We need a programmable controller cube for our robot building kits: the rechargeable brain that children pin into a model made of pin-and-beam bricks. They pick a program on a small colour screen, start it, stop it and watch what happens. It goes to schools and families at a low price, so cost matters a lot. Plan on 20,000 a year. Keep it within 64 x 64 mm and 36 mm high, and under 100 g, or small models fall over. It has to pin to beams front and rear (4.8 mm pins, 8 mm grid), and its sockets should stay usable with a beam on.

The kit's leads end in 2.0 mm pitch PH plugs. We need four two-way motor ports, nine four-way digital sensor ports, one four-way analogue port and one four-way servo port, on no more than two sides. Motors and servo run on a nominal 3.7 V. A motor takes 0.25 A running and is to be held to about 0.5 A when stalled; the servo takes 0.25 A and stalls at 0.65 A. All of them stalling together must not crash the processor. I want 1.1 hours per charge at 2 W, which is the screen, the logic and one working motor. It charges overnight and is programmed over USB-C, and it takes a microSD card. Children need back, next, start and stop, plus reset and power, none needing more than 6 N. Stop must cut the motors even if the program has hung.

It will fall off desks, so assume 75 cm onto a hard floor. The battery must not be reachable without a tool. We are a small toy moulder with a hand assembly bench. I can pay for six moulds at most, and there is no soldering on our line; populated boards come in ready.

## Design

## What the brief asks of the cube

There are 15 sockets, on two walls only. A four-way PH socket is 9.9 mm wide and needs 12.4 mm of wall with its post; a two-way one needs 7.3 mm. Eleven wide and four narrow ones take 11 x 12.4 + 4 x 7.3 = 166 mm of wall.

The worst electrical case is everything stalled on a low cell: four motors cut back at 0.51 A, the servo at 0.65 A, and 0.74 A for logic and ports. Without a common limit, that is 4 x 0.51 + 0.65 + 0.74 = 3.43 A. Nothing in the cube is driven; only keys and buttons move. The mechanical loads are fingers, brick pins, plugs and falls.

## Fitting fifteen sockets on two walls

Corner columns for the case screws take 13.4 mm of each wall. At the 64 mm limit that leaves about 50 mm a wall.

| Choice | Options | Result |
|---|---|---|
| Socket tiers | One | 101 mm on two walls against 166 mm: fails |
| | Two | Card and buttons belong in the upper front, clear of a pinned beam, so only four wide sockets go on top; the other eleven need 116 mm against 101 mm: fails |
| | **Three** | Three wide sockets a tier at the right; one wide and two narrow in front on the lower two tiers |
| Case | Tub and lid with closed windows | Sockets stand 1.5 mm into two walls at once. Sliding them into one wall shifts those in the other, which have 0.2 mm of play: fails |
| | **Three stacked shells** | Sockets drop into notches open at the top; one more mould |
| Supply | Three rechargeable AAA cells | About 36 g instead of 14 g takes the cube from about 80 g to 102 g: fails |
| | **One flat lithium-polymer cell** | 5 x 34 x 42 mm, 14 g |
| Front buttons | Separate caps | A sixth mould and more handling |
| | **Tongues cut in the wall** | No extra piece |

The plan is 56 mm square, seven grid steps. Six steps would be 48 mm, but three sockets with their posts (35.1 mm) and the columns need 48.5 mm.

The boards lie 8, 16 and 24 mm up. Above the last come the board (1 mm), foam (1.2), display (2.4), a gap (0.4), lens (1) and panel (1), which ends at 31 mm. The keys stand 0.8 mm higher.

## Seams that boards must not hold open

The lower two boards are 1.6 mm thick, ±0.16 mm, and lie in rooms 1.8 mm high. The thickest board leaves 0.04 mm, so the shells clamp directly on each other only if moulding takes less than that from a room: the first mouldings are to be measured, and any room under 1.76 mm deepened in the mould. Four 2 x 18 mm screws from below pass base and frame and bite into the upper shell's columns, 5.8 mm deep including their points. Spigots with 0.1 mm of play centre the frame in the base.

Each board joins the next by a 2 x 6 pin header, which the assembler cannot see. Eight guides on the frame take hold 7.8 mm before the parts are home; the pins enter their sockets only at 3.5 mm.

## Brick pins next to a lithium cell

Four 4.9 mm holes lie 32 mm apart, front and rear, 4 mm up. A pocket behind each lets the pin's lip spring open. A wall about 1.1 mm thick, up to the lower board, shuts the cell off from pins and sockets. The cell lies on 0.4 mm of foam and has 0.85 mm free above it for swelling.

## Keys and buttons

Each top key is a hollow cap on a 2 N switch with 0.25 mm of stroke. A flange under the deck keeps it in.

Reset and power are tongues of the front wall, freed by a U-shaped slit of about 0.5 mm. The leaf above the pad is 0.8 mm thick, and a slot through the deck behind it lets the wall above give too. The pad moves through 0.1 mm of free play and 0.2 mm of stroke. I estimate 4.7 N at the pad, to be measured.

## Power that must survive stalled motors

The cell gives 0.7 Ah x 5 C = 3.5 A, only 2 % above the 3.43 A that everything stalled would draw. Its plug has two contacts a pole at 2 A each, so 4 A. Motors and servo run straight from the cell; logic and ports run from a 4.25 V step-up converter, which holds up while the motors pull the cell down.

A margin of 2 % is too thin, so the motor switch must also limit its current, to at most 2 A. The model does not have this limit yet; its motor rail carries up to 2.7 A. Motors and servo run on 5 x 0.25 = 1.25 A, and with all stalled the cell would then give 2 + 0.74 = 2.74 A. Each motor bridge also needs a circuit of its own, still to be designed, that holds its motor to 0.51 A: a limit in the port processors' program would have only the motor switch's 2 A behind it, four times what one stalled motor may take.

The stop key clears a flip-flop that opens the motor switch without the processor. Only the start key sets it again. USB feeds a 255 mA charger: 0.7 / 0.255 = 2.7 hours, plus the slow end of the charge.

## Pieces and how they are made

At 20,000 a year the shells, keys and light bars pay for moulds. The flat pieces do not need any.

| Piece | Material | Process | What it asks of the shape |
|---|---|---|---|
| Base | ABS | Moulded, slides at front, rear and right | 0.5° draft, radii at the floor |
| Middle frame | ABS | Moulded, slides at front and right | Columns cored out |
| Upper shell | ABS | Moulded, slides at front, rear and right | Column tops cored against sink marks |
| Key (4) | ABS | Moulded | Hollow round a stem |
| Light bar (2) | Polycarbonate, diffusing | Moulded | Parted on its flange |
| Panel | Acrylic, 1 mm | Laser-cut | Flat |
| Lens | Polycarbonate, smoked, 1 mm | Die-cut | Plain outline |
| Display and cell tapes | Foam | Die-cut | 0.5 mm corners |
| Insulating film | Polyester | Die-cut | Plain outline |
| Boards (3) | Glass-epoxy | Etched, routed, populated outside | Notches for spigots, guides and columns |

Bought: PH sockets, USB-C socket, card holder, switches, headers with their sockets, display connector, 1.77 inch display, cell with protection circuit, thermistor and plug, and screws.

## Two cables and the order of assembly

Five cell leads rise through a notch in the lower board's left edge to a keyed plug. The display's flat tail folds under its glass into a latching connector. Everything else is on the boards.

1. Latch the tail and fold the display onto its foam on the main board.
2. Drop keys and light bars into the upturned upper shell. Put the main board in 1.7 mm to the left, slide it right until its sockets stand in their windows, and drive three 1.6 x 5 mm screws.
3. Tape the cell into the base, stick the insulating film under the lower board, lower that board and plug in the cell.
4. Add the middle frame, the middle board and the upper shell, then drive the four case screws.
5. Test, then bond on the panel with its lens.

For service, four screws open the case and three more free the main board with its display. The panel stays on.

## Verdict on each target

| Target | Verdict |
|---|---|
| 64 x 64 x 36 mm | Met: 56 x 56 x 31.8 mm, and 56 x 64 x 31.8 mm with the deeper case |
| Under 100 g | About 80 g estimated, and about 91 g (80 x 64 / 56) with the case 64 mm deep; to be weighed |
| Pins front and rear, 8 mm grid | Bores and places met; the grip of the slotted rear right hole is to be tested |
| Sockets usable with a beam on | Met at the rear: the beam ends about 8 mm up, and the USB socket is centred 14.4 mm up. **Missed in front**: a beam across both holes covers the three lowest front sockets. Before release the case must grow to 64 mm from front to rear, so that the right wall takes all eleven wide sockets, four a tier (4 x 12.4 + 13.4 = 63 mm), and the four motor sockets fit in one front row above the beam |
| 15 ports on two sides | Met |
| 1.1 hours at 2 W | Needs 2.2 of the cell's 0.7 x 3.7 = 2.59 Wh; to be tested |
| Stalled motors held to about 0.5 A; all stalled without a crash | Not shown yet: the model sets 0.51 A a bridge but lacks the circuit for it, and without the motor switch's 2 A limit the cell gives 3.43 A of its 3.5 A. With the limit it is 2.74 A on paper. Both circuits must be added before release, then tested |
| Overnight charge, USB-C, microSD | Provided; charging time to be tested |
| Stop works with a hung program | Provided in hardware; to be bench-tested |
| At most 6 N | Keys 2 N, buttons about 4.7 N; to be tested |
| 75 cm fall | To be tested |
| Cell behind a tool | Met: four screws |
| Six moulds, no soldering on the line | Met: five moulds, plugs only |
| Low price | Not costed; moulds, populated boards, bought parts and bench time are to be priced before release |

The model does not yet have the deeper case. Still to be worked out are the shells, boards and panel at 64 mm from front to rear, and the guides on the right wall: they are 1.4 mm thick, and only 1.55 mm is left for them between the outer sockets' openings and the columns.

Weak spots:
- With every motor and port loaded, a charge lasts about twenty minutes.
- The rear right pin hole is slotted 3.6 mm wide at its inner end to clear soldered leads, so it holds the pin's lip over about 265° only. If its grip proves too weak, the lower stack header and socket must move clear of the tube.
- A firm thumb on the screen can push the lens through its 0.4 mm gap onto the glass, which then leans on its foam. Whether the glass survives is open; if it cracks under test, the lens must be thicker, for which the height limit leaves 4.2 mm.



design.py (build123d, millimetres) builds the pieces and their assembly, and ends with product, the parts list, where each made piece names the folder of its shop programs. Its other words: bodies: what moves as one, the first standing still; joins: how the copies of a body hold; joints: a tree, each at 0 in the pose drawn; followers: pushed along until they touch; cables: drawn only; order: each copy with the way it comes from, and how far; show: about six seconds of the product at work; limbs: a latch, tab or flap that bends as part of its piece; yearly: how many are made in a year; spec: the ratings, loads, sizes and flows of such a product. Part 1 of 2:

FILE: design.py
"""Coding Cube: a programmable, rechargeable controller for robots built from pin-and-beam bricks.

Three stacked shells hold three boards, whose sockets hang in the openings of the walls.
The shells share one datum, the middle of the case's underside.
"""

from math import degrees, radians, tan

from build123d import *


# Case
GRID = 8
WIDTH, HEIGHT, CORNER_R = 7 * GRID, 31, 3
HALF = WIDTH / 2
WALL = 1.8
INSIDE = HALF - WALL
FLOOR = 1.5
DRAFT = 0.5
TOP_EDGE_R, BOTTOM_EDGE_R = 0.6, 0.5
INNER_R, FLOOR_R = 0.4, 0.7
LOWER_Z, MIDDLE_Z, MAIN_Z = GRID, 2 * GRID, 3 * GRID  # undersides of the boards
BOARD_T = 1.6
SEAM_SPAN, SEAM_R, EAR_H = 40.8, 0.5, 1.6  # each shell's skirt drops between the corner ears of the one below
HAIRLINE = 0.1  # under the two front skirts; at the corners and on the other walls the shells butt, flush and without a gap
SEAM_PLAY = 0.05  # at each end of a skirt
WIDEST_Z = MIDDLE_Z + EAR_H  # from here down, one draft runs through middle frame and base
BOARD_ROOM = BOARD_T + 0.2  # a board of +-0.16 never holds a seam open; the skirt above keeps it down by its sockets
GROOVE_Z, GROOVE_H, GROOVE_DEPTH, GROOVE_FROM = 7.3, 1, 0.7, 21.4
RIB_T = 1
MULLION_T, MULLION_REACH = 1.15, 3.6  # ribs behind the posts between the sockets
GUIDE_AT, GUIDE_T, GUIDE_REACH, GUIDE_PLAY = 19.9, 1.4, 2.1, 0.1  # lead the middle board and the upper shell onto their headers
GUIDE_TOP = MAIN_Z - 0.15  # just under the main board, which lands there under a hard press

# Screws and corner columns
SCREW_AT, SCREW_D, SCREW_L, SCREW_SEAT_Z = 24.5, 2, 18, 5.6
HEAD_BORE, SCREW_HOLE, PILOT_D, PILOT_TOP = 4.5, 2.3, 1.6, 24.2
COLUMN_R, TOP_COLUMN_R = 3.2, 2.2
SPIGOT_D, SPIGOT_H, SPIGOT_PLAY, LEAD_IN = 4, 0.6, 0.1, 0.3
CORING_D, CORING_Z = 2.6, 25.4  # keeps the top of each column from sinking
BOARD_SCREWS = ((-10, -20.3), (10, -20.3), (0, 22.3))  # hold and locate the main board in the upper shell
BOARD_SCREW_D, BOARD_SCREW_L, BOARD_SCREW_HOLE, BOARD_PILOT_D, BOSS_D = 1.6, 5, 1.7, 1.25, 3.2

# Pin holes for 4.8 mm brick connector pins (Technic standard)
PIN_X, PIN_Z = 2 * GRID, GRID / 2
PIN_BORE, PIN_COLLAR_D, PIN_COLLAR_DEPTH = 4.9, 6.2, 0.8
PIN_GRIP, PIN_WALL, PIN_RELIEF = 7, 1, 0.3
LIP_ROOM, LIP_POCKET_TOP, GUARD_T = 5.5, 5.2, 1.2
CROWN_SLOT_W, CROWN_SLOT_L, CROWN_SLOT_TO = 3.6, 2, 22.4  # in the rear right tube

# Ports: JST PH side-entry headers, 2.0 mm pitch
PH_PITCH, PH_H, PH_DEPTH, PH_WALL = 2, 4.8, 6, 0.65
PH_MOUTH, PH_EAR, PH_PIN_Z, PH_HOLE = 6.25, 1.35, 1.8, 0.75
CONTACT, TAIL = 0.5, 0.5  # square pins, clipped behind the board
MOUTH_AT = 27.7
PORT_ROW = MOUTH_AT - PH_MOUTH
OPENING_H, OPENING_PLAY = 5.2, 0.2
SIDE_PITCH = 12.4
SIDE_PORTS_Y = (-SIDE_PITCH, 0, SIDE_PITCH)
MOTOR_PORTS_X, FRONT_PORT_X = (-9.3, -2), 7.3

# Charging socket: USB Type-C receptacle at the rear of the middle tier, above a beam on the pin holes
USB_W, USB_H, USB_L, USB_SHELL = 8.94, 3.26, 7.3, 0.3
USB_Y = HALF - 0.1 - USB_L / 2  # nearly flush, so that a plug's grip stays clear of the wall
USB_LEG_X, USB_LEGS = 4.32, ((3.13, 1.7), (-1.05, 1.2))  # place and slot length of the shell's legs
USB_PEG_X, USB_PEG_Y = 2.89, 2.6
USB_TAB_W, USB_TAB_TO = 11, 26.6  # tab of the board over it

# Front buttons: each is a tongue of the wall, freed by a U-shaped slit and filled out by a round pad
BUTTON_X, BUTTON_Z, PAD_D, PAD_EDGE_R = 16.3, 22.3, 6.4, 0.4
SLIT, SLIT_DRAFT = 0.5, 3
TONGUE_TOP, TONGUE_SINK = 27.4, 0.4  # it lies this little below the wall's face, and sweeps up into it
RELIEF_L, RELIEF_W = 11.4, 1  # under the panel, a slot parts the wall above it from the deck, so that this gives too
SIDE_SWITCH_Y, SIDE_SWITCH_TRAVEL, SIDE_SWITCH_PEG_X = -24.6, 0.2, 2.125
SWITCH_TAB_W, SWITCH_TAB_TO = 5.8, 26.4  # tab of the main board over each switch
PLUNGER_REACH, PLUNGER_Z, PLUNGER_H = 2.04, 1.65, 1.2
PLUNGER_FOOT = MAIN_Z - PLUNGER_Z - PLUNGER_H / 2
BUTTON_PLAY = 0.1  # free play; with the switch's stroke, no tolerance holds it closed
TONGUE_BACK = SIDE_SWITCH_Y - PLUNGER_REACH - BUTTON_PLAY  # leaves a leaf 0.8 thick above the pad
TONGUE_ROOT = TONGUE_TOP - TONGUE_SINK
BUTTON_SWING = round(degrees((BUTTON_PLAY + SIDE_SWITCH_TRAVEL) / (TONGUE_ROOT - PLUNGER_FOOT)), 2)

# Card slot for microSD, 11 x 15 x 1
CARD_W, CARD_H, CARD_Z = 13, 1.8, 23.1
THROAT_W, THROAT_H = 11.5, 1.7  # the slot's sides lead the card to the holder's mouth; its roof and floor stay clear of the card
SCOOP_D, SCOOP_DEPTH = 6.8, 1.3
CARD_HOLDER_Y, CARD_OFFSET = -17.9, 0.425  # a latched card ends 0.3 inside the wall's face; it lies off the holder's middle

# Sound slots at the rear
VENT_W, VENT_H, VENT_PITCH, VENT_Z, VENTS = 1.2, 3.6, 2.6, 22, 4

# Top
PANEL_W, PANEL_T, PANEL_R, PANEL_PLAY = 53.9, 1, 2.05, 0.15
PANEL_EASE = 0.1  # its openings are this much wider all round than the deck's, which guide keys and light bars
DECK_TOP = HEIGHT - PANEL_T
DECK_Z = DECK_TOP - 1.4
WINDOW_W, WINDOW_L, WINDOW_R, WINDOW_Y = 36, 29.5, 0.3, -1
KEYS_X, KEY_Y = (-17.5, -7.1, 7.1, 17.5), 22.3
KEY_W, KEY_L, KEY_R, KEY_PROUD, KEY_PLAY = 7.5, 5.6, 0.6, 0.8, 0.2
KEY_FLANGE, KEY_FLANGE_T, KEY_WALL, KEY_STEM_D, KEY_TRAVEL = 0.5, 0.9, 1, 1.9, 0.25
KEY_LIFT = 0.2  # free play under the deck, so that no tolerance holds a switch down
KEY_Z = DECK_Z - KEY_LIFT - KEY_FLANGE_T
KEY_SWITCH_H = 1.9
BAR_X, BAR_Y, BAR_L, BAR_W, BAR_PLAY = 15.3, -22.9, 13.4, 1.7, 0.1
BAR_FLANGE_L, BAR_FLANGE_W, BAR_FLANGE_T, BAR_FOOT_L = 6, 2.9, 1, 2
BAR_Z = DECK_Z - BAR_PLAY

# Boards
BOARD_HALF, BOARD_PLAY, ROUTER_R = 25.9, 0.1, 0.5
MAIN_SLIDE = 1.7  # the main board slides this far to put its sockets into their windows
MAIN_T = 1
MAIN_TOP = MAIN_Z + MAIN_T
STACK_PITCH, STACK_ROWS, STACK_HOLE = 2, 6, 0.8
LOWER_STACK = Location((12, 20.4), 90)
UPPER_STACK = Location((9, WINDOW_Y))

# Display, 1.77 inch. It lies on a foam pad on the main board; the lens rests on a ledge of the deck, 0.4 above it.
DISPLAY_W, DISPLAY_L, DISPLAY_T, DISPLAY_X = 43.8, 34, 2.4, 2.1
DISPLAY_TAPE_T, DISPLAY_TAPE_X = 1.2, 19.5
DISPLAY_NOTCH_X, DISPLAY_NOTCH_W = 6.5, 13.5  # in the pad, for the header's pins and the tail's connector
DISPLAY_Z = MAIN_TOP + DISPLAY_TAPE_T
POCKET_PLAY, POCKET_WALL, LEDGE_W = 0.2, 2, 1
POCKET_X, POCKET_W, POCKET_L = DISPLAY_X - MAIN_SLIDE / 2, DISPLAY_W + MAIN_SLIDE + 2 * POCKET_PLAY, DISPLAY_L + 2 * POCKET_PLAY
LENS_T, LENS_PLAY = 1, 0.15
LEDGE_Z = DECK_TOP - LENS_T
TAIL_WAYS, TAIL_PITCH, TAIL_SOCKET_X = 14, 0.5, 15.5

# Cell, size 503440, 2 mm longer with its protection circuit
CELL_L, CELL_W, CELL_T, CELL_X = 42, 34, 5, -2.9
TERRACE_L, TERRACE_T = 3, 3.5  # the end that carries the protection circuit
CELL_PLAY, CELL_CORNER_R, CELL_RIB_H, CELL_RIB_Y = 0.4, 1, 2.5, 14
CELL_TAPE_L, CELL_TAPE_W, TAPE_T, FILM_T = 30, 20, 0.4, 0.25
CELL_SOCKET_X, CELL_SOCKET_Y, CELL_SOCKET_MOUTH, CELL_PIN_Z = -2, 0, 4.4, 2.5
CELL_WAYS = 5  # two contacts for each pole, and the thermistor between them
LEAD_D, LEAD_BEND, LEAD_X = 1, 3, -22.7
LEAD_NOTCH_W, LEAD_NOTCH_TO = 12.5, -21.2

STANDING = (Align.CENTER, Align.CENTER, Align.MIN)
ON_EDGE = (Align.CENTER, Align.MIN)


def ph_width(ways):
    return (ways - 1) * PH_PITCH + 3.9


def level(z):
    return Plane.XY.offset(z)


def front(y):
    """A plane for sketches on the front wall; it looks outward."""
    return Plane.XZ.offset(-y)


def screw_places():
    return GridLocations(2 * SCREW_AT, 2 * SCREW_AT, 2, 2)


def screw_circles(diameter):
    with BuildSketch() as circles:
        with screw_places():
            Circle(diameter / 2)
    return circles.sketch


def outline(inset=0.0):
    """The plan of the case, drawn in by inset."""
    with BuildSketch() as plan:
        RectangleRounded(WIDTH - 2 * inset, WIDTH - 2 * inset, CORNER_R - inset)
    return plan.sketch


def hanging(plan, top, bottom):
    """A plan extruded downward from top to bottom, narrowing by the draft."""
    with BuildPart() as prism:
        extrude(plan, top - bottom, taper=DRAFT)
        mirror(about=level(top / 2), mode=Mode.REPLACE)
    return prism.part


def lower_skin(bottom, top):
    """The outside of base and middle frame between two heights."""
    with BuildPart() as skin:
        add(hanging(outline(), WIDEST_Z, bottom))
        if top < WIDEST_Z:
            split(bisect_by=level(top), keep=Keep.BOTTOM)
    return skin.part


def rooted(plan, height):
    """Walls that rise from the base's floor, with a radius at their roots."""
    with BuildPart() as walls:
        with BuildSketch(level(FLOOR)):
            Rectangle(2 * WIDTH, 2 * WIDTH)
        extrude(amount=-FLOOR / 2)
        extrude(level(FLOOR) * plan, height, taper=DRAFT)
        fillet(walls.edges().filter_by_position(Axis.Z, FLOOR - 0.01, FLOOR + 0.01).filter_by(lambda edge: edge.center().length < WIDTH), FLOOR_R)
        extrude(outline(WALL / 2), HEIGHT, mode=Mode.INTERSECT)
    return walls.part


def columns(radius):
    """Four corner columns, round about their screws and running into the walls."""
    side = HALF - WALL * 0.6 - SCREW_AT + radius
    with BuildSketch() as one:
        with Locations((SCREW_AT - radius, SCREW_AT - radius)):
            Rectangle(side, side, align=Align.MIN)
        fillet(one.vertices().sort_by_distance((0, 0, 0))[0], radius)
    with BuildSketch() as four:
        with PolarLocations(0, 4):
            add(one.sketch)
    return four.sketch


def seam_bars(z, span):
    """Two crossed bars from z upward, which blend out over the ears: the room for a skirt, or the skirt itself."""
    with BuildPart() as bars:
        with BuildSketch(Plane.XZ, Plane.YZ) as section:
            with Locations((0, z)):
                Rectangle(span, EAR_H, align=ON_EDGE)
            with Locations((0, z + EAR_H)):
                Rectangle(2 * WIDTH, BOARD_T, align=ON_EDGE)
            fillet(section.vertices().filter_by_position(Axis.X, -HALF, HALF), SEAM_R)
        extrude(amount=WIDTH, both=True)
    return bars.part


def ear_rebates(z):
    """What a shell loses at its corners, where the ears of the shell below stand, and the hairline under its front skirt."""
    with BuildPart() as rebates:
        with Locations((0, 0, z + EAR_H)):
            Box(WIDTH + 4, WIDTH + 4, 2 * EAR_H, align=(Align.CENTER, Align.CENTER, Align.MAX))
        add(seam_bars(z, SEAM_SPAN - 2 * SEAM_PLAY), mode=Mode.SUBTRACT)
        with BuildSketch(level(z)):
            Rectangle(SEAM_SPAN, HALF + 2, align=(Align.CENTER, Align.MAX))
        extrude(amount=HAIRLINE)
    return rebates.part


def port_notches(z):
    """Notches, open upward, for the six sockets that hang under the board at z."""
    with BuildSketch() as notches:
        with Locations([(HALF, y) for y in SIDE_PORTS_Y]):
            Rectangle(2 * WALL + 1, ph_width(4) + 2 * OPENING_PLAY)
        with Locations([(x, -HALF) for x in MOTOR_PORTS_X]):
            Rectangle(ph_width(2) + 2 * OPENING_PLAY, 2 * WALL + 1)
        with Locations((FRONT_PORT_X, -HALF)):
            Rectangle(ph_width(4) + 2 * OPENING_PLAY, 2 * WALL + 1)
    return hanging(notches.sketch, z + 1, z - OPENING_H)


def usb_notch():
    """The rear wall's notch cradles the charging socket."""
    with BuildPart() as notch:
        with BuildSketch(Plane.XZ.offset(-HALF)):
            with Locations((0, MIDDLE_Z - USB_H - 0.1)):
                RectangleRounded(USB_W + 0.3, 2 * USB_H, USB_H / 2, align=ON_EDGE)
        extrude(amount=WALL + 0.5, both=True)
    return notch.part


def usb_tab_relief():
    """The upper shell's skirt passes round the tab over the charging socket."""
    with BuildPart() as relief:
        with BuildSketch(level(MIDDLE_Z)):
            Rectangle(USB_TAB_W + 1, USB_TAB_TO + 0.2, align=ON_EDGE)
        extrude(amount=BOARD_ROOM + 0.2)
    return relief.part


def mullion_ribs():
    """Ribs that stiffen the slender posts between the sockets and carry the board there."""
    half_pitch = (MOTOR_PORTS_X[1] - MOTOR_PORTS_X[0]) / 2
    with BuildSketch() as ribs:
        with Locations((INSIDE, -SIDE_PITCH / 2), (INSIDE, SIDE_PITCH / 2)):
            Rectangle(2 * MULLION_REACH, MULLION_T)
        with Locations([(x + half_pitch, -INSIDE) for x in MOTOR_PORTS_X]):
            Rectangle(MULLION_T, 2 * MULLION_REACH)
        add(outline(WALL / 2), mode=Mode.INTERSECT)
    return ribs.sketch


def guide_plan(inner, outer, width):
    """Eight bars, two at each wall, from inner to outer."""
    with BuildSketch() as plan:
        with PolarLocations(0, 4):
            with Locations((inner, -GUIDE_AT), (inner, GUIDE_AT)):
                Rectangle(outer - inner, width, align=(Align.MIN, Align.CENTER))
    return plan.sketch


def spigot_seats(top, bottom):
    return hanging(screw_circles(SPIGOT_D + 2 * SPIGOT_PLAY), top, bottom)


def pin_holes():
    with BuildPart() as holes:
        for diameter, depth in ((PIN_BORE, PIN_GRIP), (PIN_COLLAR_D, PIN_COLLAR_DEPTH + (WIDEST_Z - PIN_Z) * tan(radians(DRAFT)))):
            with BuildSketch(front(-HALF)):
                with Locations((-PIN_X, PIN_Z), (PIN_X, PIN_Z)):
                    Circle(diameter / 2)
            extrude(amount=-depth)
        mirror(about=Plane.XZ)
    return holes.part


def screw_wells():
    with BuildPart() as wells:
        extrude(screw_circles(HEAD_BORE), SCREW_SEAT_Z, taper=DRAFT)
    return wells.part


def make_base():
    top = LOWER_Z + EAR_H
    tube_w, tube_end = PIN_BORE + 2 * PIN_WALL, HALF - PIN_GRIP
    with BuildPart() as base:
        add(lower_skin(0, top))
        fillet(base.edges().group_by(Axis.Z)[0], BOTTOM_EDGE_R)
        add(hanging(outline(WALL), top, FLOOR), mode=Mode.SUBTRACT)
        fillet(base.faces().filter_by(Plane.XY).sort_by(Axis.Z)[1].edges(), FLOOR_R)
        add(seam_bars(LOWER_Z, SEAM_SPAN), mode=Mode.SUBTRACT)
        extrude(level(FLOOR) * columns(COLUMN_R), LOWER_Z - FLOOR, taper=DRAFT)
        extrude(level(FLOOR) * mullion_ribs(), LOWER_Z - FLOOR, taper=DRAFT)

        # Tubes behind the pin holes; a rib on each carries the lower board
        with BuildPart() as tubes:
            with BuildSketch(level(FLOOR)):
                with GridLocations(2 * PIN_X, tube_end + INSIDE + 0.5, 2, 2):
                    Rectangle(tube_w, INSIDE + 0.5 - tube_end)
            extrude(amount=PIN_Z + tube_w / 2 - FLOOR, taper=DRAFT)
            fillet(tubes.edges().filter_by(Axis.Y).group_by(Axis.Z)[-1], tube_w / 2 - 0.2)
            with BuildSketch(level(LOWER_Z)):
                with GridLocations(2 * PIN_X, 2 * INSIDE - 3, 2, 2):
                    Rectangle(1.4, 3.6)
            extrude(amount=-1)

        # A guard up to the board shuts the cell off from pin holes and sockets
        bay = CELL_W / 2 + CELL_PLAY
        guard = bay + GUARD_T
        left, right = CELL_X - CELL_L / 2 - CELL_PLAY, CELL_X + CELL_L / 2 + CELL_PLAY
        with BuildSketch(mode=Mode.PRIVATE) as fence:
            with Locations((-HALF, 0)):
                Rectangle(right + GUARD_T + HALF, 2 * guard, align=(Align.MIN, Align.CENTER))
                Rectangle(right + HALF, 2 * bay, align=(Align.MIN, Align.CENTER), mode=Mode.SUBTRACT)
            fillet(fence.vertices().filter_by_position(Axis.X, 0, HALF), CELL_CORNER_R)
        add(rooted(fence.sketch, LOWER_Z - FLOOR))

        # A pocket behind each tube lets the pin's lip spring open
        with BuildSketch(level(FLOOR)):
            with GridLocations(2 * PIN_X, guard + tube_end, 2, 2):
                Rectangle(LIP_ROOM + 2 * PIN_WALL, tube_end + 0.6 - guard)
        extrude(amount=LIP_POCKET_TOP - FLOOR, taper=DRAFT)
        with BuildSketch(mode=Mode.PRIVATE) as pockets:
            with GridLocations(2 * PIN_X, guard + tube_end, 2, 2):
                Rectangle(LIP_ROOM, tube_end + 0.2 - guard)
        add(hanging(pockets.sketch, LOWER_Z, FLOOR - PIN_RELIEF), mode=Mode.SUBTRACT)
        add(pin_holes(), mode=Mode.SUBTRACT)

        # A slot through the crown of the rear right tube clears the stack socket's clipped leads
        with BuildSketch(mode=Mode.PRIVATE) as slot:
            with Locations((PIN_X, CROWN_SLOT_TO)):
                Rectangle(CROWN_SLOT_W, CROWN_SLOT_L, align=(Align.CENTER, Align.MAX))
        add(hanging(slot.sketch, LOWER_Z, PIN_Z), mode=Mode.SUBTRACT)

        # Two ribs stop the cell on the left
        with BuildSketch(level(FLOOR)):
            with Locations((left, -CELL_RIB_Y), (left, CELL_RIB_Y)):
                Rectangle(left + HALF - WALL / 2, RIB_T, align=(Align.MAX, Align.CENTER))
        extrude(amount=CELL_RIB_H, taper=DRAFT)

        with BuildSketch(level(GROOVE_Z)):
            with GridLocations(GROOVE_FROM * 2 + GRID, GROOVE_FROM * 2 + GRID, 2, 2):
                Rectangle(GRID, GRID)
            add(outline(GROOVE_DEPTH), mode=Mode.SUBTRACT)
        extrude(amount=GROOVE_H / 2, both=True, mode=Mode.SUBTRACT)
        add(port_notches(LOWER_Z), mode=Mode.SUBTRACT)

        add(spigot_seats(top, LOWER_Z - SPIGOT_H - 2 * SPIGOT_PLAY), mode=Mode.SUBTRACT)
        add(screw_wells(), mode=Mode.SUBTRACT)
        with screw_places():
            Hole(SCREW_HOLE / 2)
    return base.part


def make_middle_frame():
    foot, top = LOWER_Z + BOARD_ROOM, MIDDLE_Z + EAR_H
    with BuildPart() as frame:
        add(lower_skin(LOWER_Z, top))
        add(hanging(outline(WALL), top, foot), mode=Mode.SUBTRACT)
        extrude(level(foot) * outline(WALL), -BOARD_ROOM, mode=Mode.SUBTRACT)  # the skirt passes round the lower board
        add(ear_rebates(LOWER_Z), mode=Mode.SUBTRACT)
        add(seam_bars(MIDDLE_Z, SEAM_SPAN), mode=Mode.SUBTRACT)

        # The columns end just above the lower board and carry the middle one; spigots centre them in the base
        extrude(level(foot) * columns(COLUMN_R), MIDDLE_Z - foot, taper=DRAFT)
        extrude(level(foot) * screw_circles(SPIGOT_D), -BOARD_ROOM - SPIGOT_H)
        chamfer(frame.edges().group_by(Axis.Z)[0], LEAD_IN)
        extrude(level(foot) * mullion_ribs(), MIDDLE_Z - foot, taper=DRAFT)

        # Guides rise from ribs, through the middle board and into the upper shell, 4 mm ahead of the header pins
        extrude(level(foot) * guide_plan(INSIDE - GUIDE_REACH, HALF - WALL / 2, GUIDE_T + 0.1), MIDDLE_Z - foot, taper=DRAFT)
        extrude(level(MIDDLE_Z) * guide_plan(INSIDE - GUIDE_REACH + 0.1, INSIDE - GUIDE_PLAY, GUIDE_T - 0.1), GUIDE_TOP - MIDDLE_Z, taper=DRAFT)
        chamfer(frame.edges().group_by(Axis.Z)[-1], LEAD_IN)

        add(port_notches(MIDDLE_Z), mode=Mode.SUBTRACT)
        add(usb_notch(), mode=Mode.SUBTRACT)
        add(spigot_seats(top, foot + 1), mode=Mode.SUBTRACT)  # cores the columns out
        with screw_places():
            Hole(SCREW_HOLE / 2)
    return frame.part


def upper_face(z):
    """Where the upper shell's front face lies, with its draft."""
    return -HALF + (z - MIDDLE_Z) * tan(radians(DRAFT))


def tongue_back(z):
    """Where a tongue's back lies, and the wall's above and below it, with their draft."""
    return TONGUE_BACK + (z - PLUNGER_FOOT) * tan(radians(DRAFT))


def at_buttons(section, width):
    """A section in y and z, extruded to a width at both buttons."""
    with BuildPart() as prisms:
        for x in (-BUTTON_X, BUTTON_X):
            extrude(Plane.YZ.offset(x) * section, width / 2, both=True)
    return prisms.part


def behind_tongues():
    """A groove thins the wall behind each tongue and runs on through the deck; the main board's tab rises and slides in it."""
    with BuildSketch() as section:
        Polygon((tongue_back(MIDDLE_Z), MIDDLE_Z), (BAR_Y, MIDDLE_Z), (BAR_Y, DECK_Z), (tongue_back(DECK_Z) + RELIEF_W, DECK_Z),
                (tongue_back(DECK_Z) + RELIEF_W, DECK_TOP), (tongue_back(DECK_TOP), DECK_TOP), align=None)
    return at_buttons(section.sketch, RELIEF_L)


def display_pocket(more=0.0):
    with BuildSketch() as pocket:
        with Locations((POCKET_X, WINDOW_Y)):
            Rectangle(POCKET_W + 2 * more, POCKET_L + 2 * more)
    return pocket.sketch


def upper_room():
    """The hollow of the upper shell, up to the lens."""
    with BuildPart() as room:
        extrude(level(MIDDLE_Z) * outline(WALL), DECK_Z - MIDDLE_Z, taper=DRAFT)
        fillet(room.edges().group_by(Axis.Z)[-1], INNER_R)
        add(behind_tongues())
        extrude(level(MAIN_TOP) * display_pocket(), LEDGE_Z - MAIN_TOP, taper=DRAFT)
    return room.part


def corings():
    return hanging(screw_circles(CORING_D), DECK_TOP, CORING_Z)


def board_screw_circles(diameter):
    with BuildSketch() as circles:
        with Locations(*BOARD_SCREWS):
            Circle(diameter / 2)
    return circles.sketch


def key_holes(play=KEY_PLAY):
    with BuildSketch() as holes:
        with Locations([(x, KEY_Y) for x in KEYS_X]):
            RectangleRounded(KEY_W + 2 * play, KEY_L + 2 * play, KEY_R + play)
    return holes.sketch


def bar_slots(play=BAR_PLAY):
    with BuildSketch() as slots:
        with Locations((-BAR_X, BAR_Y), (BAR_X, BAR_Y)):
            SlotOverall(BAR_L + 2 * play, BAR_W + 2 * play)
    return slots.sketch


def tongues(width, top):
    """The two U-shaped button tongues, in the plane of the front wall."""
    with BuildSketch() as shapes:
        with Locations((-BUTTON_X, BUTTON_Z), (BUTTON_X, BUTTON_Z)):
            Circle(width / 2)
            Rectangle(width, top - BUTTON_Z, align=ON_EDGE)
    return shapes.sketch


def button_cuts():
    with BuildPart() as cuts:
        extrude(front(-HALF) * tongues(PAD_D + 2 * SLIT + 0.1, TONGUE_TOP), -WALL, taper=SLIT_DRAFT)
    return cuts.part


def buttons():
    """Two tongues that sweep up into the wall, each with a round pad that is level with it."""
    foot, top = BUTTON_Z - PAD_D / 2, TONGUE_TOP + TONGUE_SINK
    face = upper_face(TONGUE_TOP) + TONGUE_SINK
    with BuildSketch() as section:
        with BuildLine():
            Polyline((face, TONGUE_ROOT), (face, foot), (tongue_back(foot), foot), (tongue_back(top), top), (upper_face(top), top), (upper_face(TONGUE_TOP), TONGUE_TOP))
            TangentArc((face, TONGUE_ROOT), (upper_face(TONGUE_TOP), TONGUE_TOP), tangent=(0, 1))
        make_face()
    with BuildPart() as leaves:
        add(at_buttons(section.sketch, PAD_D))
        extrude(front(-HALF) * tongues(PAD_D, DECK_Z), -WALL, mode=Mode.INTERSECT)
        with BuildSketch(front(face)):
            with Locations((-BUTTON_X, BUTTON_Z), (BUTTON_X, BUTTON_Z)):
                Circle(PAD_D / 2)
        extrude(amount=HALF + face)
        fillet(leaves.edges().group_by(Axis.Y)[0], PAD_EDGE_R)
    return leaves.part


def make_upper_shell():
    foot = MIDDLE_Z + BOARD_ROOM
    scoop_r = (SCOOP_D**2 / 4 + SCOOP_DEPTH**2) / (2 * SCOOP_DEPTH)
    with BuildPart() as shell:
        extrude(level(MIDDLE_Z) * outline(), HEIGHT - MIDDLE_Z, taper=DRAFT)
        fillet(shell.edges().group_by(Axis.Z)[-1], TOP_EDGE_R)
        with BuildSketch(level(DECK_TOP)):
            RectangleRounded(PANEL_W + 2 * PANEL_PLAY, PANEL_W + 2 * PANEL_PLAY, PANEL_R + PANEL_PLAY)
        extrude(amount=PANEL_T, mode=Mode.SUBTRACT)
        add(upper_room(), mode=Mode.SUBTRACT)
        add(ear_rebates(MIDDLE_Z), mode=Mode.SUBTRACT)
        add(usb_tab_relief(), mode=Mode.SUBTRACT)

        # The columns end just above the middle board's corners
        add(hanging(columns(TOP_COLUMN_R + 0.1), DECK_Z, foot))
        extrude(level(foot) * screw_circles(PILOT_D + 0.05), PILOT_TOP - foot, taper=DRAFT, mode=Mode.SUBTRACT)
        with Locations((0, 0, foot)):
            with screw_places():
                Cone(SCREW_D / 2 + 0.05, PILOT_D / 2 - 0.05, LEAD_IN, align=STANDING, mode=Mode.SUBTRACT)
        add(corings(), mode=Mode.SUBTRACT)

        # A wall round the display carries the lens on its ledge; on the right the display's tail passes under it
        add(hanging(display_pocket(POCKET_WALL), DECK_Z, LEDGE_Z - RIB_T))
        with BuildSketch(mode=Mode.PRIVATE) as wall:
            with Locations((POCKET_X - POCKET_W / 2 - POCKET_WALL, WINDOW_Y)):
                Rectangle(POCKET_W, POCKET_L + 2 * POCKET_WALL, align=(Align.MIN, Align.CENTER))
        add(hanging(wall.sketch, DECK_Z, MAIN_TOP))
        extrude(level(MAIN_TOP) * display_pocket(), LEDGE_Z - MAIN_TOP, taper=DRAFT, mode=Mode.SUBTRACT)
        extrude(level(LEDGE_Z) * display_pocket(LEDGE_W), LENS_T, mode=Mode.SUBTRACT)

        # Bosses for the main board
        add(hanging(board_screw_circles(BOSS_D), DECK_Z, MAIN_TOP))
        extrude(level(MAIN_TOP) * board_screw_circles(BOARD_PILOT_D + 0.05), DECK_TOP - MAIN_TOP, taper=DRAFT, mode=Mode.SUBTRACT)
        with Locations([(x, y, MAIN_TOP) for x, y in BOARD_SCREWS]):
            Cone(BOARD_SCREW_D / 2 + 0.05, BOARD_PILOT_D / 2 - 0.05, LEAD_IN, align=STANDING, mode=Mode.SUBTRACT)

        with BuildSketch(level(DECK_Z)):
            add(key_holes())
            add(bar_slots())
        extrude(amount=DECK_TOP - DECK_Z, mode=Mode.SUBTRACT)

        add(button_cuts(), mode=Mode.SUBTRACT)
        add(buttons())

        # Card slot, which narrows inward, and finger scoop
        for y, width, height in ((-HALF, CARD_W, CARD_H), (-BOARD_HALF - 0.2, THROAT_W, THROAT_H)):
            with BuildSketch(front(y)):
                with Locations((0, CARD_Z)):
                    RectangleRounded(width, height, 0.2)
        loft(mode=Mode.SUBTRACT)
        with Locations((0, -HALF + SCOOP_DEPTH - scoop_r, CARD_Z)):
            Sphere(scoop_r, rotation=(0, 0, -90), mode=Mode.SUBTRACT)

        with BuildSketch(Plane.YZ.offset(HALF)):
            with Locations([(y, MAIN_Z - PH_H / 2) for y in SIDE_PORTS_Y]):
                Rectangle(ph_width(4) + 2 * OPENING_PLAY, OPENING_H)
        extrude(amount=-WALL - 0.5, mode=Mode.SUBTRACT)
        with BuildSketch(front(HALF)):
            with Locations((0, VENT_Z)):
                with GridLocations(VENT_PITCH, 0, VENTS, 1):
                    SlotOverall(VENT_H, VENT_W, rotation=90)
        extrude(amount=WALL + 0.5, mode=Mode.SUBTRACT)
    return shell.part


def panel_openings():
    with BuildSketch() as openings:
        with Locations((0, WINDOW_Y)):
            RectangleRounded(WINDOW_W, WINDOW_L, WINDOW_R)
        add(key_holes(KEY_PLAY + PANEL_EASE))
        add(bar_slots(BAR_PLAY + PANEL_EASE))
    return openings.sketch


def make_panel():
    with BuildPart() as panel:
        with BuildSketch():
            RectangleRounded(PANEL_W, PANEL_W, PANEL_R)
            add(panel_openings(), mode=Mode.SUBTRACT)
        extrude(amount=PANEL_T)
    return panel.part


def make_key():
    height = HEIGHT + KEY_PROUD - KEY_Z
    with BuildPart() as key:
        with BuildSketch():
            RectangleRounded(KEY_W + 2 * KEY_FLANGE, KEY_L + 2 * KEY_FLANGE, KEY_R + KEY_FLANGE)
        extrude(amount=KEY_FLANGE_T)
        with BuildSketch(level(KEY_FLANGE_T)):
            RectangleRounded(KEY_W, KEY_L, KEY_R)
        extrude(amount=height - KEY_FLANGE_T, taper=DRAFT)
        fillet(key.edges().group_by(Axis.Z)[-1], 0.3)
        with BuildSketch():  # cored out round a stem
            RectangleRounded(KEY_W - 2 * KEY_WALL, KEY_L - 2 * KEY_WALL, 0.5)
        extrude(amount=height - 1.2, taper=DRAFT, mode=Mode.SUBTRACT)
        stem_end = MAIN_TOP + KEY_SWITCH_H - KEY_Z
        with Locations((0, 0, stem_end)):
            Cone(KEY_STEM_D / 2 - 0.05, KEY_STEM_D / 2, height - 1.2 - stem_end, align=STANDING)
    return key.part


def make_light_bar():
    """Its foot stands on the main board. Its origin is the middle of the flange's top, which the deck holds captive."""
    with BuildPart() as bar:
        with BuildSketch():
            SlotOverall(BAR_L, BAR_W)
        extrude(amount=HEIGHT - BAR_Z, taper=DRAFT)
        with BuildSketch():  # flange and foot
            SlotOverall(BAR_L, BAR_W)
            RectangleRounded(BAR_FLANGE_L, BAR_FLANGE_W, 0.5)
        extrude(amount=-BAR_FLANGE_T)
        with BuildSketch(level(-BAR_FLANGE_T)):
            RectangleRounded(BAR_FOOT_L, BAR_W, 0.3)
        extrude(amount=MAIN_TOP - BAR_Z + BAR_FLANGE_T)
    return bar.part


DIE_CUT_R = 0.5
LENS = (POCKET_W + 2 * (LEDGE_W - LENS_PLAY), POCKET_L + 2 * (LEDGE_W - LENS_PLAY), LENS_T)
DISPLAY_TAPE = (2 * DISPLAY_TAPE_X, DISPLAY_L - 1, DISPLAY_TAPE_T)
CELL_TAPE = (CELL_TAPE_L, CELL_TAPE_W, TAPE_T)
FILM = (CELL_L - TERRACE_L, CELL_W, FILM_T)


def die_cut(length, width, thickness):
    with BuildPart() as flat:
        with BuildSketch():
            RectangleRounded(length, width, DIE_CUT_R)
        extrude(amount=thickness)
    return flat.part


def make_lens():
    return die_cut(*LENS)


def make_display_tape():
    """Backs the glass, but for a notch and a strip at the right end."""
    with BuildPart() as pad:
        with BuildSketch() as plan:
            Rectangle(*DISPLAY_TAPE[:2])
            with Locations((DISPLAY_NOTCH_X, 0)):
                Rectangle(DISPLAY_TAPE_X, DISPLAY_NOTCH_W, align=(Align.MIN, Align.CENTER), mode=Mode.SUBTRACT)
            fillet(plan.vertices(), DIE_CUT_R)
        extrude(amount=DISPLAY_TAPE_T)
    return pad.part


def make_cell_tape():
    return die_cut(*CELL_TAPE)


def make_insulating_film():
    return die_cut(*FILM)


# Where the soldered parts stand on a board; a part's mouth or plunger looks along its own -y.
SIDE_PORTS = [Location((PORT_ROW, y), 90) for y in SIDE_PORTS_Y]
MOTOR_PORTS = [Location((x, -PORT_ROW)) for x in MOTOR_PORTS_X]
FRONT_PORT = Location((FRONT_PORT_X, -PORT_ROW))
BUS_PORTS = [FRONT_PORT, *SIDE_PORTS]
USB_PLACE = Location((0, USB_Y), 180)
CELL_SOCKET = Location((CELL_SOCKET_X, CELL_SOCKET_Y), -90)
CARD_HOLDER = Location((-CARD_OFFSET, CARD_HOLDER_Y))
TAIL_SOCKET = Location((TAIL_SOCKET_X, WINDOW_Y), 90)
KEY_SWITCHES = [Location((x, KEY_Y), 180) for x in KEYS_X]
SIDE_SWITCHES = [Location((x, SIDE_SWITCH_Y)) for x in (-BUTTON_X, BUTTON_X)]


def port_holes(places, ways):
    with BuildSketch() as holes:
        with Locations(places):
            with GridLocations(PH_PITCH, 0, ways, 1):
                Circle(PH_HOLE / 2)
    return holes.sketch


def stack_holes(*places):
    with BuildSketch() as holes:
        with Locations(*places):
            with GridLocations(STACK_PITCH, STACK_PITCH, 2, STACK_ROWS):
                Circle(STACK_HOLE / 2)
    return holes.sketch


def lower_board_outline():
    with BuildSketch() as plan:
        Rectangle(2 * BOARD_HALF, 2 * BOARD_HALF)
        add(columns(SPIGOT_D / 2 + BOARD_PLAY), mode=Mode.SUBTRACT)
        with Locations((LEAD_NOTCH_TO, CELL_SOCKET_Y)):
            RectangleRounded(GRID, LEAD_NOTCH_W, 1, align=(Align.MAX, Align.CENTER), mode=Mode.SUBTRACT)
    return plan.sketch


def middle_board_outline():
    with BuildSketch() as notches:
        add(guide_plan(INSIDE - GUIDE_REACH - ROUTER_R, HALF, GUIDE_T + 2 * GUIDE_PLAY))
        fillet(notches.vertices(), ROUTER_R)
    with BuildSketch() as plan:
        Rectangle(2 * BOARD_HALF, 2 * BOARD_HALF)
        RectangleRounded(USB_TAB_W, USB_TAB_TO, 0.3, align=ON_EDGE)
        add(columns(SCREW_HOLE / 2), mode=Mode.SUBTRACT)
        add(notches.sketch, mode=Mode.SUBTRACT)
    return plan.sketch


def main_board_outline():
    corners = columns(TOP_COLUMN_R + 2 * BOARD_PLAY)
    with BuildSketch() as plan:
        with Locations((MAIN_SLIDE / 2, 0)):
            Rectangle(2 * BOARD_HALF - MAIN_SLIDE, 2 * BOARD_HALF)
        with Locations((-BUTTON_X, 0), (BUTTON_X, 0)):
            RectangleRounded(SWITCH_TAB_W, SWITCH_TAB_TO, 0.1, align=(Align.CENTER, Align.MAX))
        with Locations((0, 0), (MAIN_SLIDE, 0)):
            add(corners, mode=Mode.SUBTRACT)
    return plan.sketch


def make_lower_board():
    with BuildPart() as board:
        with BuildSketch():
            add(lower_board_outline())
            add(port_holes(BUS_PORTS, 4), mode=Mode.SUBTRACT)
            add(port_holes(MOTOR_PORTS, 2), mode=Mode.SUBTRACT)
            add(stack_holes(LOWER_STACK), mode=Mode.SUBTRACT)
        extrude(amount=BOARD_T)
    return board.part


def make_middle_board():
    with BuildPart() as board:
        with BuildSketch():
            add(middle_board_outline())
            add(port_holes(BUS_PORTS, 4), mode=Mode.SUBTRACT)
            add(port_holes(MOTOR_PORTS, 2), mode=Mode.SUBTRACT)
            add(stack_holes(LOWER_STACK, UPPER_STACK), mode=Mode.SUBTRACT)
            with Locations(USB_PLACE):
                for y, length in USB_LEGS:
                    with Locations((-USB_LEG_X, y), (USB_LEG_X, y)):
                        SlotOverall(length, 0.6, rotation=90, mode=Mode.SUBTRACT)
                with Locations((-USB_PEG_X, USB_PEG_Y), (USB_PEG_X, USB_PEG_Y)):
                    Circle(0.65 / 2, mode=Mode.SUBTRACT)
        extrude(amount=BOARD_T)
    return board.part


def make_main_board():
    with BuildPart() as board:
        with BuildSketch():
            add(main_board_outline())
            add(port_holes(SIDE_PORTS, 4), mode=Mode.SUBTRACT)
            add(stack_holes(UPPER_STACK), mode=Mode.SUBTRACT)
            with Locations(SIDE_SWITCHES):
                with GridLocations(2 * SIDE_SWITCH_PEG_X, 0, 2, 1):
                    Circle(0.9 / 2, mode=Mode.SUBTRACT)
            add(board_screw_circles(BOARD_SCREW_HOLE), mode=Mode.SUBTRACT)
        extrude(amount=MAIN_T)
    return board.part


# Bought parts, to their catalogue sizes. A soldered part stands on z = 0.
def make_ph_socket(ways, board=BOARD_T):
    width = ph_width(ways)
    hook = 1.9 if ways > 2 else 1.1
    with BuildPart() as socket:
        with BuildSketch(front(-PH_MOUTH)):
            Rectangle(width, PH_H, align=ON_EDGE)
        extrude(amount=-PH_DEPTH)
        with BuildSketch(front(-PH_MOUTH)):  # the plug's room, with its two guide hooks
            with Locations((0, PH_WALL)):
                Rectangle(width - 2 * PH_WALL, 2.5, align=ON_EDGE)
                Rectangle(width - 2 * hook, PH_H, align=ON_EDGE)
                if ways > 2:
                    with GridLocations(width - 2 * PH_WALL - 0.4, 0, 2, 1):
                        Rectangle(0.4, PH_H - 2 * PH_WALL, align=ON_EDGE)
        extrude(amount=1.2 - PH_DEPTH, mode=Mode.SUBTRACT)
        with BuildSketch(front(-PH_MOUTH)):
            Rectangle(width - 2 * hook - 0.8, 2 * PH_WALL)
        extrude(amount=-PH_DEPTH / 2, mode=Mode.SUBTRACT)
        with BuildSketch(front(PH_DEPTH - PH_MOUTH)):
            with GridLocations(width - PH_WALL, 0, 2, 1):
                Rectangle(PH_WALL, PH_H / 2, align=ON_EDGE)
        extrude(amount=PH_DEPTH - PH_MOUTH - PH_EAR)
        with BuildSketch(front(0)):
            with Locations((0, PH_PIN_Z)):
                with GridLocations(PH_PITCH, 0, ways, 1):
                    Rectangle(CONTACT, CONTACT)
        extrude(amount=PH_MOUTH - 1.2)
        with BuildSketch(level(PH_PIN_Z + CONTACT / 2)):
            with GridLocations(PH_PITCH, 0, ways, 1):
                Rectangle(CONTACT, CONTACT)
        extrude(amount=-PH_PIN_Z - CONTACT / 2 - board - TAIL)
    return socket.part


def make_usb_socket():
    with BuildPart() as socket:
        with BuildSketch(front(-USB_L / 2)):
            SlotOverall(USB_W, USB_H, align=ON_EDGE)
        extrude(amount=-USB_L)
        with BuildSketch(front(-USB_L / 2)):
            with Locations((0, USB_H / 2)):
                SlotOverall(8.34, 2.56)
                Rectangle(6.69, 0.7, mode=Mode.SUBTRACT)
        extrude(amount=-6.2, mode=Mode.SUBTRACT)
        with BuildSketch(level(USB_H / 2)):
            with Locations([(side * USB_LEG_X, y) for y, _ in USB_LEGS for side in (-1, 1)]):
                Rectangle(USB_SHELL - 0.1, 0.8)
        extrude(amount=-USB_H / 2 - 1)
    return socket.part


def make_card_holder():
    with BuildPart() as holder:
        with Locations((0, -0.15)):
            Box(13.85, 15.95, 1.68, align=STANDING)
        with BuildSketch(front(-8.2)):
            with Locations((-CARD_OFFSET, MAIN_Z - CARD_Z)):
                Rectangle(11.3, 1.05)
        extrude(amount=-14.4, mode=Mode.SUBTRACT)
        chamfer(holder.faces().sort_by(Axis.Y)[0].inner_wires()[0].edges(), 0.15)
    return holder.part


def make_key_switch():
    with BuildPart() as switch:
        Box(4.2, 2.8, 1.4, align=STANDING)
        with Locations((0, 0, 1.4)):
            Hole(0.85, 0.5 + KEY_TRAVEL)
        with GridLocations(4.2, 1.6, 2, 2):
            Box(0.6, 0.6, 0.3, align=STANDING)
    return switch.part


def make_key_plunger():
    with BuildPart() as plunger:
        with BuildSketch(level(KEY_SWITCH_H - 1)):
            Circle(0.8)
        extrude(amount=1)
    return plunger.part


def make_side_switch():
    with BuildPart() as switch:
        with Locations((0, 0.075)):
            Box(4.5, 2.55, 3.3, align=STANDING)
        with BuildSketch(front(-1.2)):
            with Locations((0, PLUNGER_Z)):
                Rectangle(2.1, PLUNGER_H + 0.1)
        extrude(amount=-0.8 - SIDE_SWITCH_TRAVEL, mode=Mode.SUBTRACT)
        with BuildSketch():
            with GridLocations(2 * SIDE_SWITCH_PEG_X, 0, 2, 1):
                Rectangle(0.25, 0.6)
        extrude(amount=-0.5)
    return switch.part


def make_side_plunger():
    with BuildPart() as plunger:
        with BuildSketch(front(-0.4)):
            with Locations((0, PLUNGER_Z)):
                Rectangle(2, PLUNGER_H)
        extrude(amount=PLUNGER_REACH - 0.4)
    return plunger.part


def stack_pins():
    with BuildSketch() as pins:
        with GridLocations(STACK_PITCH, STACK_PITCH, 2, STACK_ROWS):
            Rectangle(CONTACT, CONTACT)
    return pins.sketch


def make_stack_header(board=BOARD_T):
    with BuildPart() as header:
        Box(2 * STACK_PITCH, STACK_ROWS * STACK_PITCH, 2, align=STANDING)
        extrude(stack_pins(), 5.6)
        extrude(stack_pins(), -board - TAIL)
    return header.part


def make_stack_socket():
    with BuildPart() as socket:
        Box(2 * STACK_PITCH, STACK_ROWS * STACK_PITCH + 0.4, 4.3, align=STANDING)
        extrude(level(4.3) * stack_pins(), -3.8, mode=Mode.SUBTRACT)
        extrude(stack_pins(), -BOARD_T - TAIL)
    return socket.part


def make_tail_socket():
    with BuildPart() as socket:
        Box(TAIL_WAYS * TAIL_PITCH + 2, 3.2, 1, align=STANDING)
        with BuildSketch(front(-1.6)):
            with Locations((0, 0.5)):
                Rectangle((TAIL_WAYS + 1) * TAIL_PITCH, 0.3)
        extrude(amount=-1.8, mode=Mode.SUBTRACT)
    return socket.part


def cell_contacts():
    with BuildSketch() as contacts:
        with Locations((0, CELL_PIN_Z)):
            with GridLocations(PH_PITCH, 0, CELL_WAYS, 1):
                Rectangle(CONTACT, CONTACT)
    return contacts.sketch


def plug_nose(play):
    """The keyed section of the cell's plug."""
    with BuildSketch() as nose:
        with Locations((0, 1.3 - play)):
            Rectangle(ph_width(CELL_WAYS) - 2 * PH_WALL + 2 * play, 3.4 + 2 * play, align=ON_EDGE)
            Rectangle(ph_width(CELL_WAYS) - 4.5 + 2 * play, 4.2 + 2 * play, align=ON_EDGE)
    return nose.sketch


def make_cell_socket():
    with BuildPart() as socket:
        with BuildSketch(front(-CELL_SOCKET_MOUTH)):
            Rectangle(ph_width(CELL_WAYS) + 2, 5.5, align=ON_EDGE)
        extrude(amount=-PH_DEPTH)
        extrude(front(-CELL_SOCKET_MOUTH) * plug_nose(-0.01), -4.8, mode=Mode.SUBTRACT)
        extrude(front(4.8 - CELL_SOCKET_MOUTH) * cell_contacts(), 3.4)
        with Locations((0, 2.85)):
            with GridLocations(PH_PITCH, 0, CELL_WAYS, 1):
                Box(CONTACT, 2.6, CONTACT, align=STANDING)
    return socket.part


def make_cell_plug():
    with BuildPart() as plug:
        extrude(front(-CELL_SOCKET_MOUTH) * plug_nose(0), -4.8)
        extrude(front(4.8 - CELL_SOCKET_MOUTH) * cell_contacts(), 3.6, mode=Mode.SUBTRACT)
        with BuildSketch(front(-CELL_SOCKET_MOUTH)):
            with Locations((0, 1)):
                Rectangle(ph_width(CELL_WAYS) - 0.1, 4.5, align=ON_EDGE)
        extrude(amount=2)
    return plug.part


def make_cell():
    with BuildPart() as cell:
        Box(CELL_L, CELL_W, CELL_T, align=STANDING)
        fillet(cell.edges().filter_by(Axis.X), 1.5)
        with Locations((-CELL_L / 2, 0, TERRACE_T)):
            Box(2 * TERRACE_L, CELL_W, CELL_T, align=STANDING, mode=Mode.SUBTRACT)
    return cell.part


def make_display():
    with BuildPart() as display:
        Box(DISPLAY_W, DISPLAY_L, DISPLAY_T, align=STANDING)
        with Locations((DISPLAY_W / 2, 0, DISPLAY_T)):  # the glass ledge with the driver chip
            Box(7, DISPLAY_L - 2, 1.6, mode=Mode.SUBTRACT)
    return display.part


def make_screw(d, length):
    """A thread-forming pan-head screw with a cross recess."""
    with BuildPart() as screw:
        with BuildSketch(Plane.XZ):
            Polygon((0, -length), (0.1 * d, -length), (d / 2, 0.8 * d - length), (d / 2, 0), (0.95 * d, 0), (0.95 * d, d / 2), (0.65 * d, 0.8 * d), (0, 0.8 * d), align=None)
        revolve(axis=Axis.Z)
        with BuildSketch(level(0.8 * d)):
            Rectangle(d, d / 4)
            Rectangle(d / 4, d)
        extrude(amount=-d / 2, mode=Mode.SUBTRACT)
    return screw.part


def under(board_z, place):
    return Pos(0, 0, board_z) * place * Rot(0, 180, 0)


def above(board_z, place, board=BOARD_T):
    return Pos(0, 0, board_z + board) * place

if __name__ == "__main__":
    bus_socket, motor_socket, top_socket = make_ph_socket(4), make_ph_socket(2), make_ph_socket(4, MAIN_T)
    key, key_switch, key_plunger = make_key(), make_key_switch(), make_key_plunger()
    side_switch, side_plunger, light_bar = make_side_switch(), make_side_plunger(), make_light_bar()
    stack_socket, screw, board_screw = make_stack_socket(), make_screw(SCREW_D, SCREW_L), make_screw(BOARD_SCREW_D, BOARD_SCREW_L)
    assembly = Compound(children=[
        Location() * make_base(),  # Base-1
        Location() * make_middle_frame(),  # Middle frame-1
        Location() * make_upper_shell(),  # Upper shell-1
        Pos(0, 0, DECK_TOP) * make_panel(),  # Panel-1
        Pos(POCKET_X, WINDOW_Y, LEDGE_Z) * make_lens(),  # Lens-1
        Pos(DISPLAY_X, WINDOW_Y, DISPLAY_Z) * make_display(),  # Display-1
        Pos(0, WINDOW_Y, MAIN_TOP) * make_display_tape(),  # Display tape-1
        *[Pos(x, KEY_Y, KEY_Z) * key for x in KEYS_X],  # Key
        *[Pos(x, BAR_Y, BAR_Z) * light_bar for x in (-BAR_X, BAR_X)],  # Light bar
        Pos(0, 0, LOWER_Z) * make_lower_board(),  # Lower board-1
        Pos(0, 0, MIDDLE_Z) * make_middle_board(),  # Middle board-1
        Pos(0, 0, MAIN_Z) * make_main_board(),  # Main board-1
        *[under(z, place) * motor_socket for z in (LOWER_Z, MIDDLE_Z) for place in MOTOR_PORTS],  # Motor socket
        *[under(z, place) * bus_socket for z in (LOWER_Z, MIDDLE_Z) for place in BUS_PORTS],  # Bus socket
        under(MAIN_Z, SIDE_PORTS[2]) * top_socket,  # Top bus socket-1
        under(MAIN_Z, SIDE_PORTS[1]) * top_socket,  # Analogue socket-1
        under(MAIN_Z, SIDE_PORTS[0]) * top_socket,  # Output socket-1
        under(MIDDLE_Z, USB_PLACE) * make_usb_socket(),  # USB socket-1
        under(MAIN_Z, CARD_HOLDER) * make_card_holder(),  # Card holder-1
        *[above(MAIN_Z, place, MAIN_T) * key_switch for place in KEY_SWITCHES],  # Key switch
        *[above(MAIN_Z, place, MAIN_T) * key_plunger for place in KEY_SWITCHES],  # Key plunger
        *[under(MAIN_Z, place) * side_switch for place in SIDE_SWITCHES],  # Side switch
        *[under(MAIN_Z, place) * side_plunger for place in SIDE_SWITCHES],  # Side plunger
        above(MAIN_Z, TAIL_SOCKET, MAIN_T) * make_tail_socket(),  # Display connector-1
        above(LOWER_Z, LOWER_STACK) * stack_socket,  # Stack socket-1
        above(MIDDLE_Z, UPPER_STACK) * stack_socket,  # Stack socket-2
        under(MIDDLE_Z, LOWER_STACK) * make_stack_header(),  # Stack header-1
        under(MAIN_Z, UPPER_STACK) * make_stack_header(MAIN_T),  # Top stack header-1
        above(LOWER_Z, CELL_SOCKET) * make_cell_socket(),  # Cell socket-1
        above(LOWER_Z, CELL_SOCKET) * make_cell_plug(),  # Cell plug-1
        Pos(CELL_X, 0, FLOOR) * make_cell_tape(),  # Cell tape-1
        Pos(CELL_X, 0, FLOOR + TAPE_T) * make_cell(),  # Cell-1
        Pos(CELL_X + TERRACE_L / 2, 0, LOWER_Z - FILM_T) * make_insulating_film(),  # Insulating film-1
        *[Pos(x, y, SCREW_SEAT_Z) * Rot(180, 0, 0) * screw for x in (-SCREW_AT, SCREW_AT) for y in (-SCREW_AT, SCREW_AT)],  # Screw
        *[Pos(x, y, MAIN_Z) * Rot(180, 0, 0) * board_screw for x, y in BOARD_SCREWS],  # Board screw
    ])


def copies(name, *numbers):
    return [f"{name}-{n}" for n in numbers]


KEY_NAMES = ("back key", "next key", "start key", "stop key")
BUTTONS = {"reset": -BUTTON_X, "power": BUTTON_X}
UNDER_LOWER = [*copies("Motor socket", 1, 2), *copies("Bus socket", 1, 2, 3, 4)]
ON_LOWER = ["Stack socket-1", "Cell socket-1"]
UNDER_MIDDLE = [*copies("Motor socket", 3, 4), *copies("Bus socket", 5, 6, 7, 8), "Stack header-1", "USB socket-1"]
ON_MIDDLE = ["Stack socket-2"]
UNDER_MAIN = ["Output socket-1", "Analogue socket-1", "Top bus socket-1", "Card holder-1", "Top stack header-1", *copies("Side switch", 1, 2)]
ON_MAIN = ["Display connector-1", *copies("Key switch", 1, 2, 3, 4)]
FROM_ABOVE, FROM_BELOW = {"from": [0, 0, 1], "travel": 35}, {"from": [0, 0, -1], "travel": 35}
WHITE = "#f2f3f5 plastic"
KEY_SWITCH = "tactile switch KMR221G, 4.2 x 2.8 x 1.9, 2 N, 32 V 50 mA"
SIDE_SWITCH = "side-push tactile switch SKRTLAE010, 1.6 N, 12 V 50 mA"
PH_SOCKET = "JST PH connector S4B-PH-K, 4 ways, 2 A"
STACK_HEADER = "pin header connector 2 x 6, 2.0 mm pitch, 2 A"


def cell_lead(k, colour):
    """From the cell's protection circuit up through the lower board's notch, and inward to the plug; it bows up while that is drawn back."""
    y, high = CELL_SOCKET_Y + ((CELL_WAYS - 1) / 2 - k) * PH_PITCH, LOWER_Z + BOARD_T + CELL_PIN_Z
    return {"d": LEAD_D, "finish": f"{colour} plastic", "through": [
        ["case", [LEAD_X, y, FLOOR + TAPE_T + TERRACE_T], [0, 0, 1]],
        ["case", [LEAD_X, y, high - LEAD_BEND], [0, 0, 1]],
        ["case", [LEAD_X + LEAD_BEND, y, high], [1, 0, 0]],
        ["case", [CELL_SOCKET_X - CELL_SOCKET_MOUTH - 2, y, high], [1, 0, 0]]]}


def tail_conductor(k):
    """One conductor of the display's flat tail, which folds under the glass into its connector."""
    y, edge = WINDOW_Y + (k - (TAIL_WAYS - 1) / 2) * TAIL_PITCH, DISPLAY_X + DISPLAY_W / 2
    high, low = DISPLAY_Z + 1.4, DISPLAY_Z - 0.2
    return {"d": 0.15, "finish": "#c8791e plastic", "through": [
        ["case", [edge, y, high], [1, 0, 0]],
        ["case", [edge + (high - low) / 2, y, (high + low) / 2], [0, 0, -1]],
        ["case", [edge, y, low], [-1, 0, 0]],
        ["case", [PORT_ROW - 1, y, low], [-1, 0, 0]],
        ["case", [TAIL_SOCKET_X + 1.6, y, MAIN_TOP + 0.5], [-1, 0, 0]],
        ["case", [TAIL_SOCKET_X - 0.2, y, MAIN_TOP + 0.5], [-1, 0, 0]]]}


product = {
    "name": "Coding Cube robot controller",
    "yearly": 20000,
    "pieces": {
        "Base": {"folder": "base", "material": "ABS", "finish": WHITE},
        "Middle frame": {"folder": "middle_frame", "material": "ABS", "finish": WHITE},
        "Upper shell": {"folder": "upper_shell", "material": "ABS", "finish": WHITE},
        "Key": {"folder": "key", "material": "ABS", "finish": "#dfe2e8 plastic"},
        "Light bar": {"folder": "light_bar", "material": "PC", "finish": "white plastic"},
        "Panel": {"folder": "panel", "material": "acrylic", "finish": "#0d0d12 plastic"},
        "Lens": {"folder": "lens", "material": "PC", "finish": "#3b4358 clear plastic"},
        "Display tape": {"folder": "display_tape", "material": "foam", "finish": "black foam"},
        "Cell tape": {"folder": "cell_tape", "material": "foam", "finish": "black foam"},
        "Insulating film": {"folder": "insulating_film", "material": "PET", "finish": "#d8a23a plastic"},
        "Lower board": {"folder": "lower_board", "material": "FR4", "finish": "black plastic"},
        "Middle board": {"folder": "middle_board", "material": "FR4", "finish": "black plastic"},
        "Main board": {"folder": "main_board", "material": "FR4", "finish": "black plastic"},
        "Display": {"bought": "TFT LCD display module 1.77 inch, 160 x 128, ST7735, 3.3 V 40 mA, 14-way tail", "material": "glass", "finish": "#3b4358 plastic", "grams": 6},
        "Cell": {"bought": "lithium-polymer cell 503440, 3.7 V 700 mAh 5 C, with protection circuit and 10k NTC thermistor", "finish": "aluminium", "grams": 14},
        "Cell plug": {"bought": "JST PH plug PHR-5, keyed, 2 A a contact", "material": "PA6", "finish": "white plastic", "grams": 0.3},
        "Cell socket": {"bought": "JST PH connector S5B-PH-SM4-TB, 5 ways, 2 A a contact", "material": "PA6", "finish": "#e8e2cf plastic", "grams": 0.6},
        "Motor socket": {"bought": "JST PH connector S2B-PH-K, 2 ways, 2 A", "material": "PA6", "finish": "white plastic", "grams": 0.2},
        "Bus socket": {"bought": PH_SOCKET, "material": "PA6", "finish": "white plastic", "grams": 0.3},
        "Top bus socket": {"bought": PH_SOCKET, "material": "PA6", "finish": "white plastic", "grams": 0.3},  # clipped shorter, on the thinner board
        "Output socket": {"bought": PH_SOCKET + ", red", "material": "PA6", "finish": "#c4182f plastic", "grams": 0.3},
        "Analogue socket": {"bought": PH_SOCKET + ", blue", "material": "PA6", "finish": "#1560dc plastic", "grams": 0.3},
        "USB socket": {"bought": "USB Type-C receptacle TYPE-C-31-M-12, 5 V 3 A", "finish": "stainless steel", "grams": 0.9},
        "Card holder": {"bought": "microSD push-push connector DM3AT-SF-PEJM5", "finish": "stainless steel", "grams": 0.6},
        "Display connector": {"bought": "FPC connector FH34SRJ-14S-0.5SH, 14 ways, 0.5 A", "finish": "#e8e2cf plastic", "grams": 0.1},
        "Stack header": {"bought": STACK_HEADER, "finish": "black plastic", "grams": 0.4},
        "Top stack header": {"bought": STACK_HEADER, "finish": "black plastic", "grams": 0.4},  # clipped shorter, on the thinner board
        "Stack socket": {"bought": "pin socket connector 2 x 6, 2.0 mm pitch, 2 A", "finish": "black plastic", "grams": 0.5},
        "Key switch": {"bought": KEY_SWITCH, "finish": "stainless steel", "grams": 0.04},
        "Key plunger": {"bought": KEY_SWITCH, "finish": "black plastic", "grams": 0.01},
        "Side switch": {"bought": SIDE_SWITCH, "finish": "stainless steel", "grams": 0.08},
        "Side plunger": {"bought": SIDE_SWITCH, "finish": "black plastic", "grams": 0.01},
        "Screw": {"bought": f"TAPPING {SCREW_D}x{SCREW_L}"},
        "Board screw": {"bought": f"TAPPING {BOARD_SCREW_D}x{BOARD_SCREW_L}"},
    },
    "bodies": {
        "case": ["Base-1"],
        **{name: [f"Key-{n}"] for n, name in enumerate(KEY_NAMES, 1)},
        **{f"{name} plunger": [f"Key plunger-{n}"] for n, name in enumerate(KEY_NAMES, 1)},
        **{f"{name} plunger": [f"Side plunger-{n}"] for n, name in enumerate(BUTTONS, 1)},
    },
    "joins": [
        *[[part, "Lower board-1", "solder"] for part in UNDER_LOWER + ON_LOWER],
        *[[part, "Middle board-1", "solder"] for part in UNDER_MIDDLE + ON_MIDDLE],
        *[[part, "Main board-1", "solder"] for part in UNDER_MAIN + ON_MAIN],
        ["Cell plug-1", "Cell socket-1", "press"],  # held by its contact springs and detents, and pulled out by hand
        # Tapes, film, lens and panel are self-adhesive; the adhesive's 0.05 mm is left out of the sizes
        ["Cell tape-1", "Base-1", "glue"],
        ["Cell-1", "Cell tape-1", "glue"],
        ["Insulating film-1", "Lower board-1", "glue"],
        ["Display tape-1", "Main board-1", "glue"],
        ["Display-1", "Display tape-1", "glue"],
        ["Lens-1", "Panel-1", "glue"],
        ["Panel-1", "Upper shell-1", "glue"],
    ],
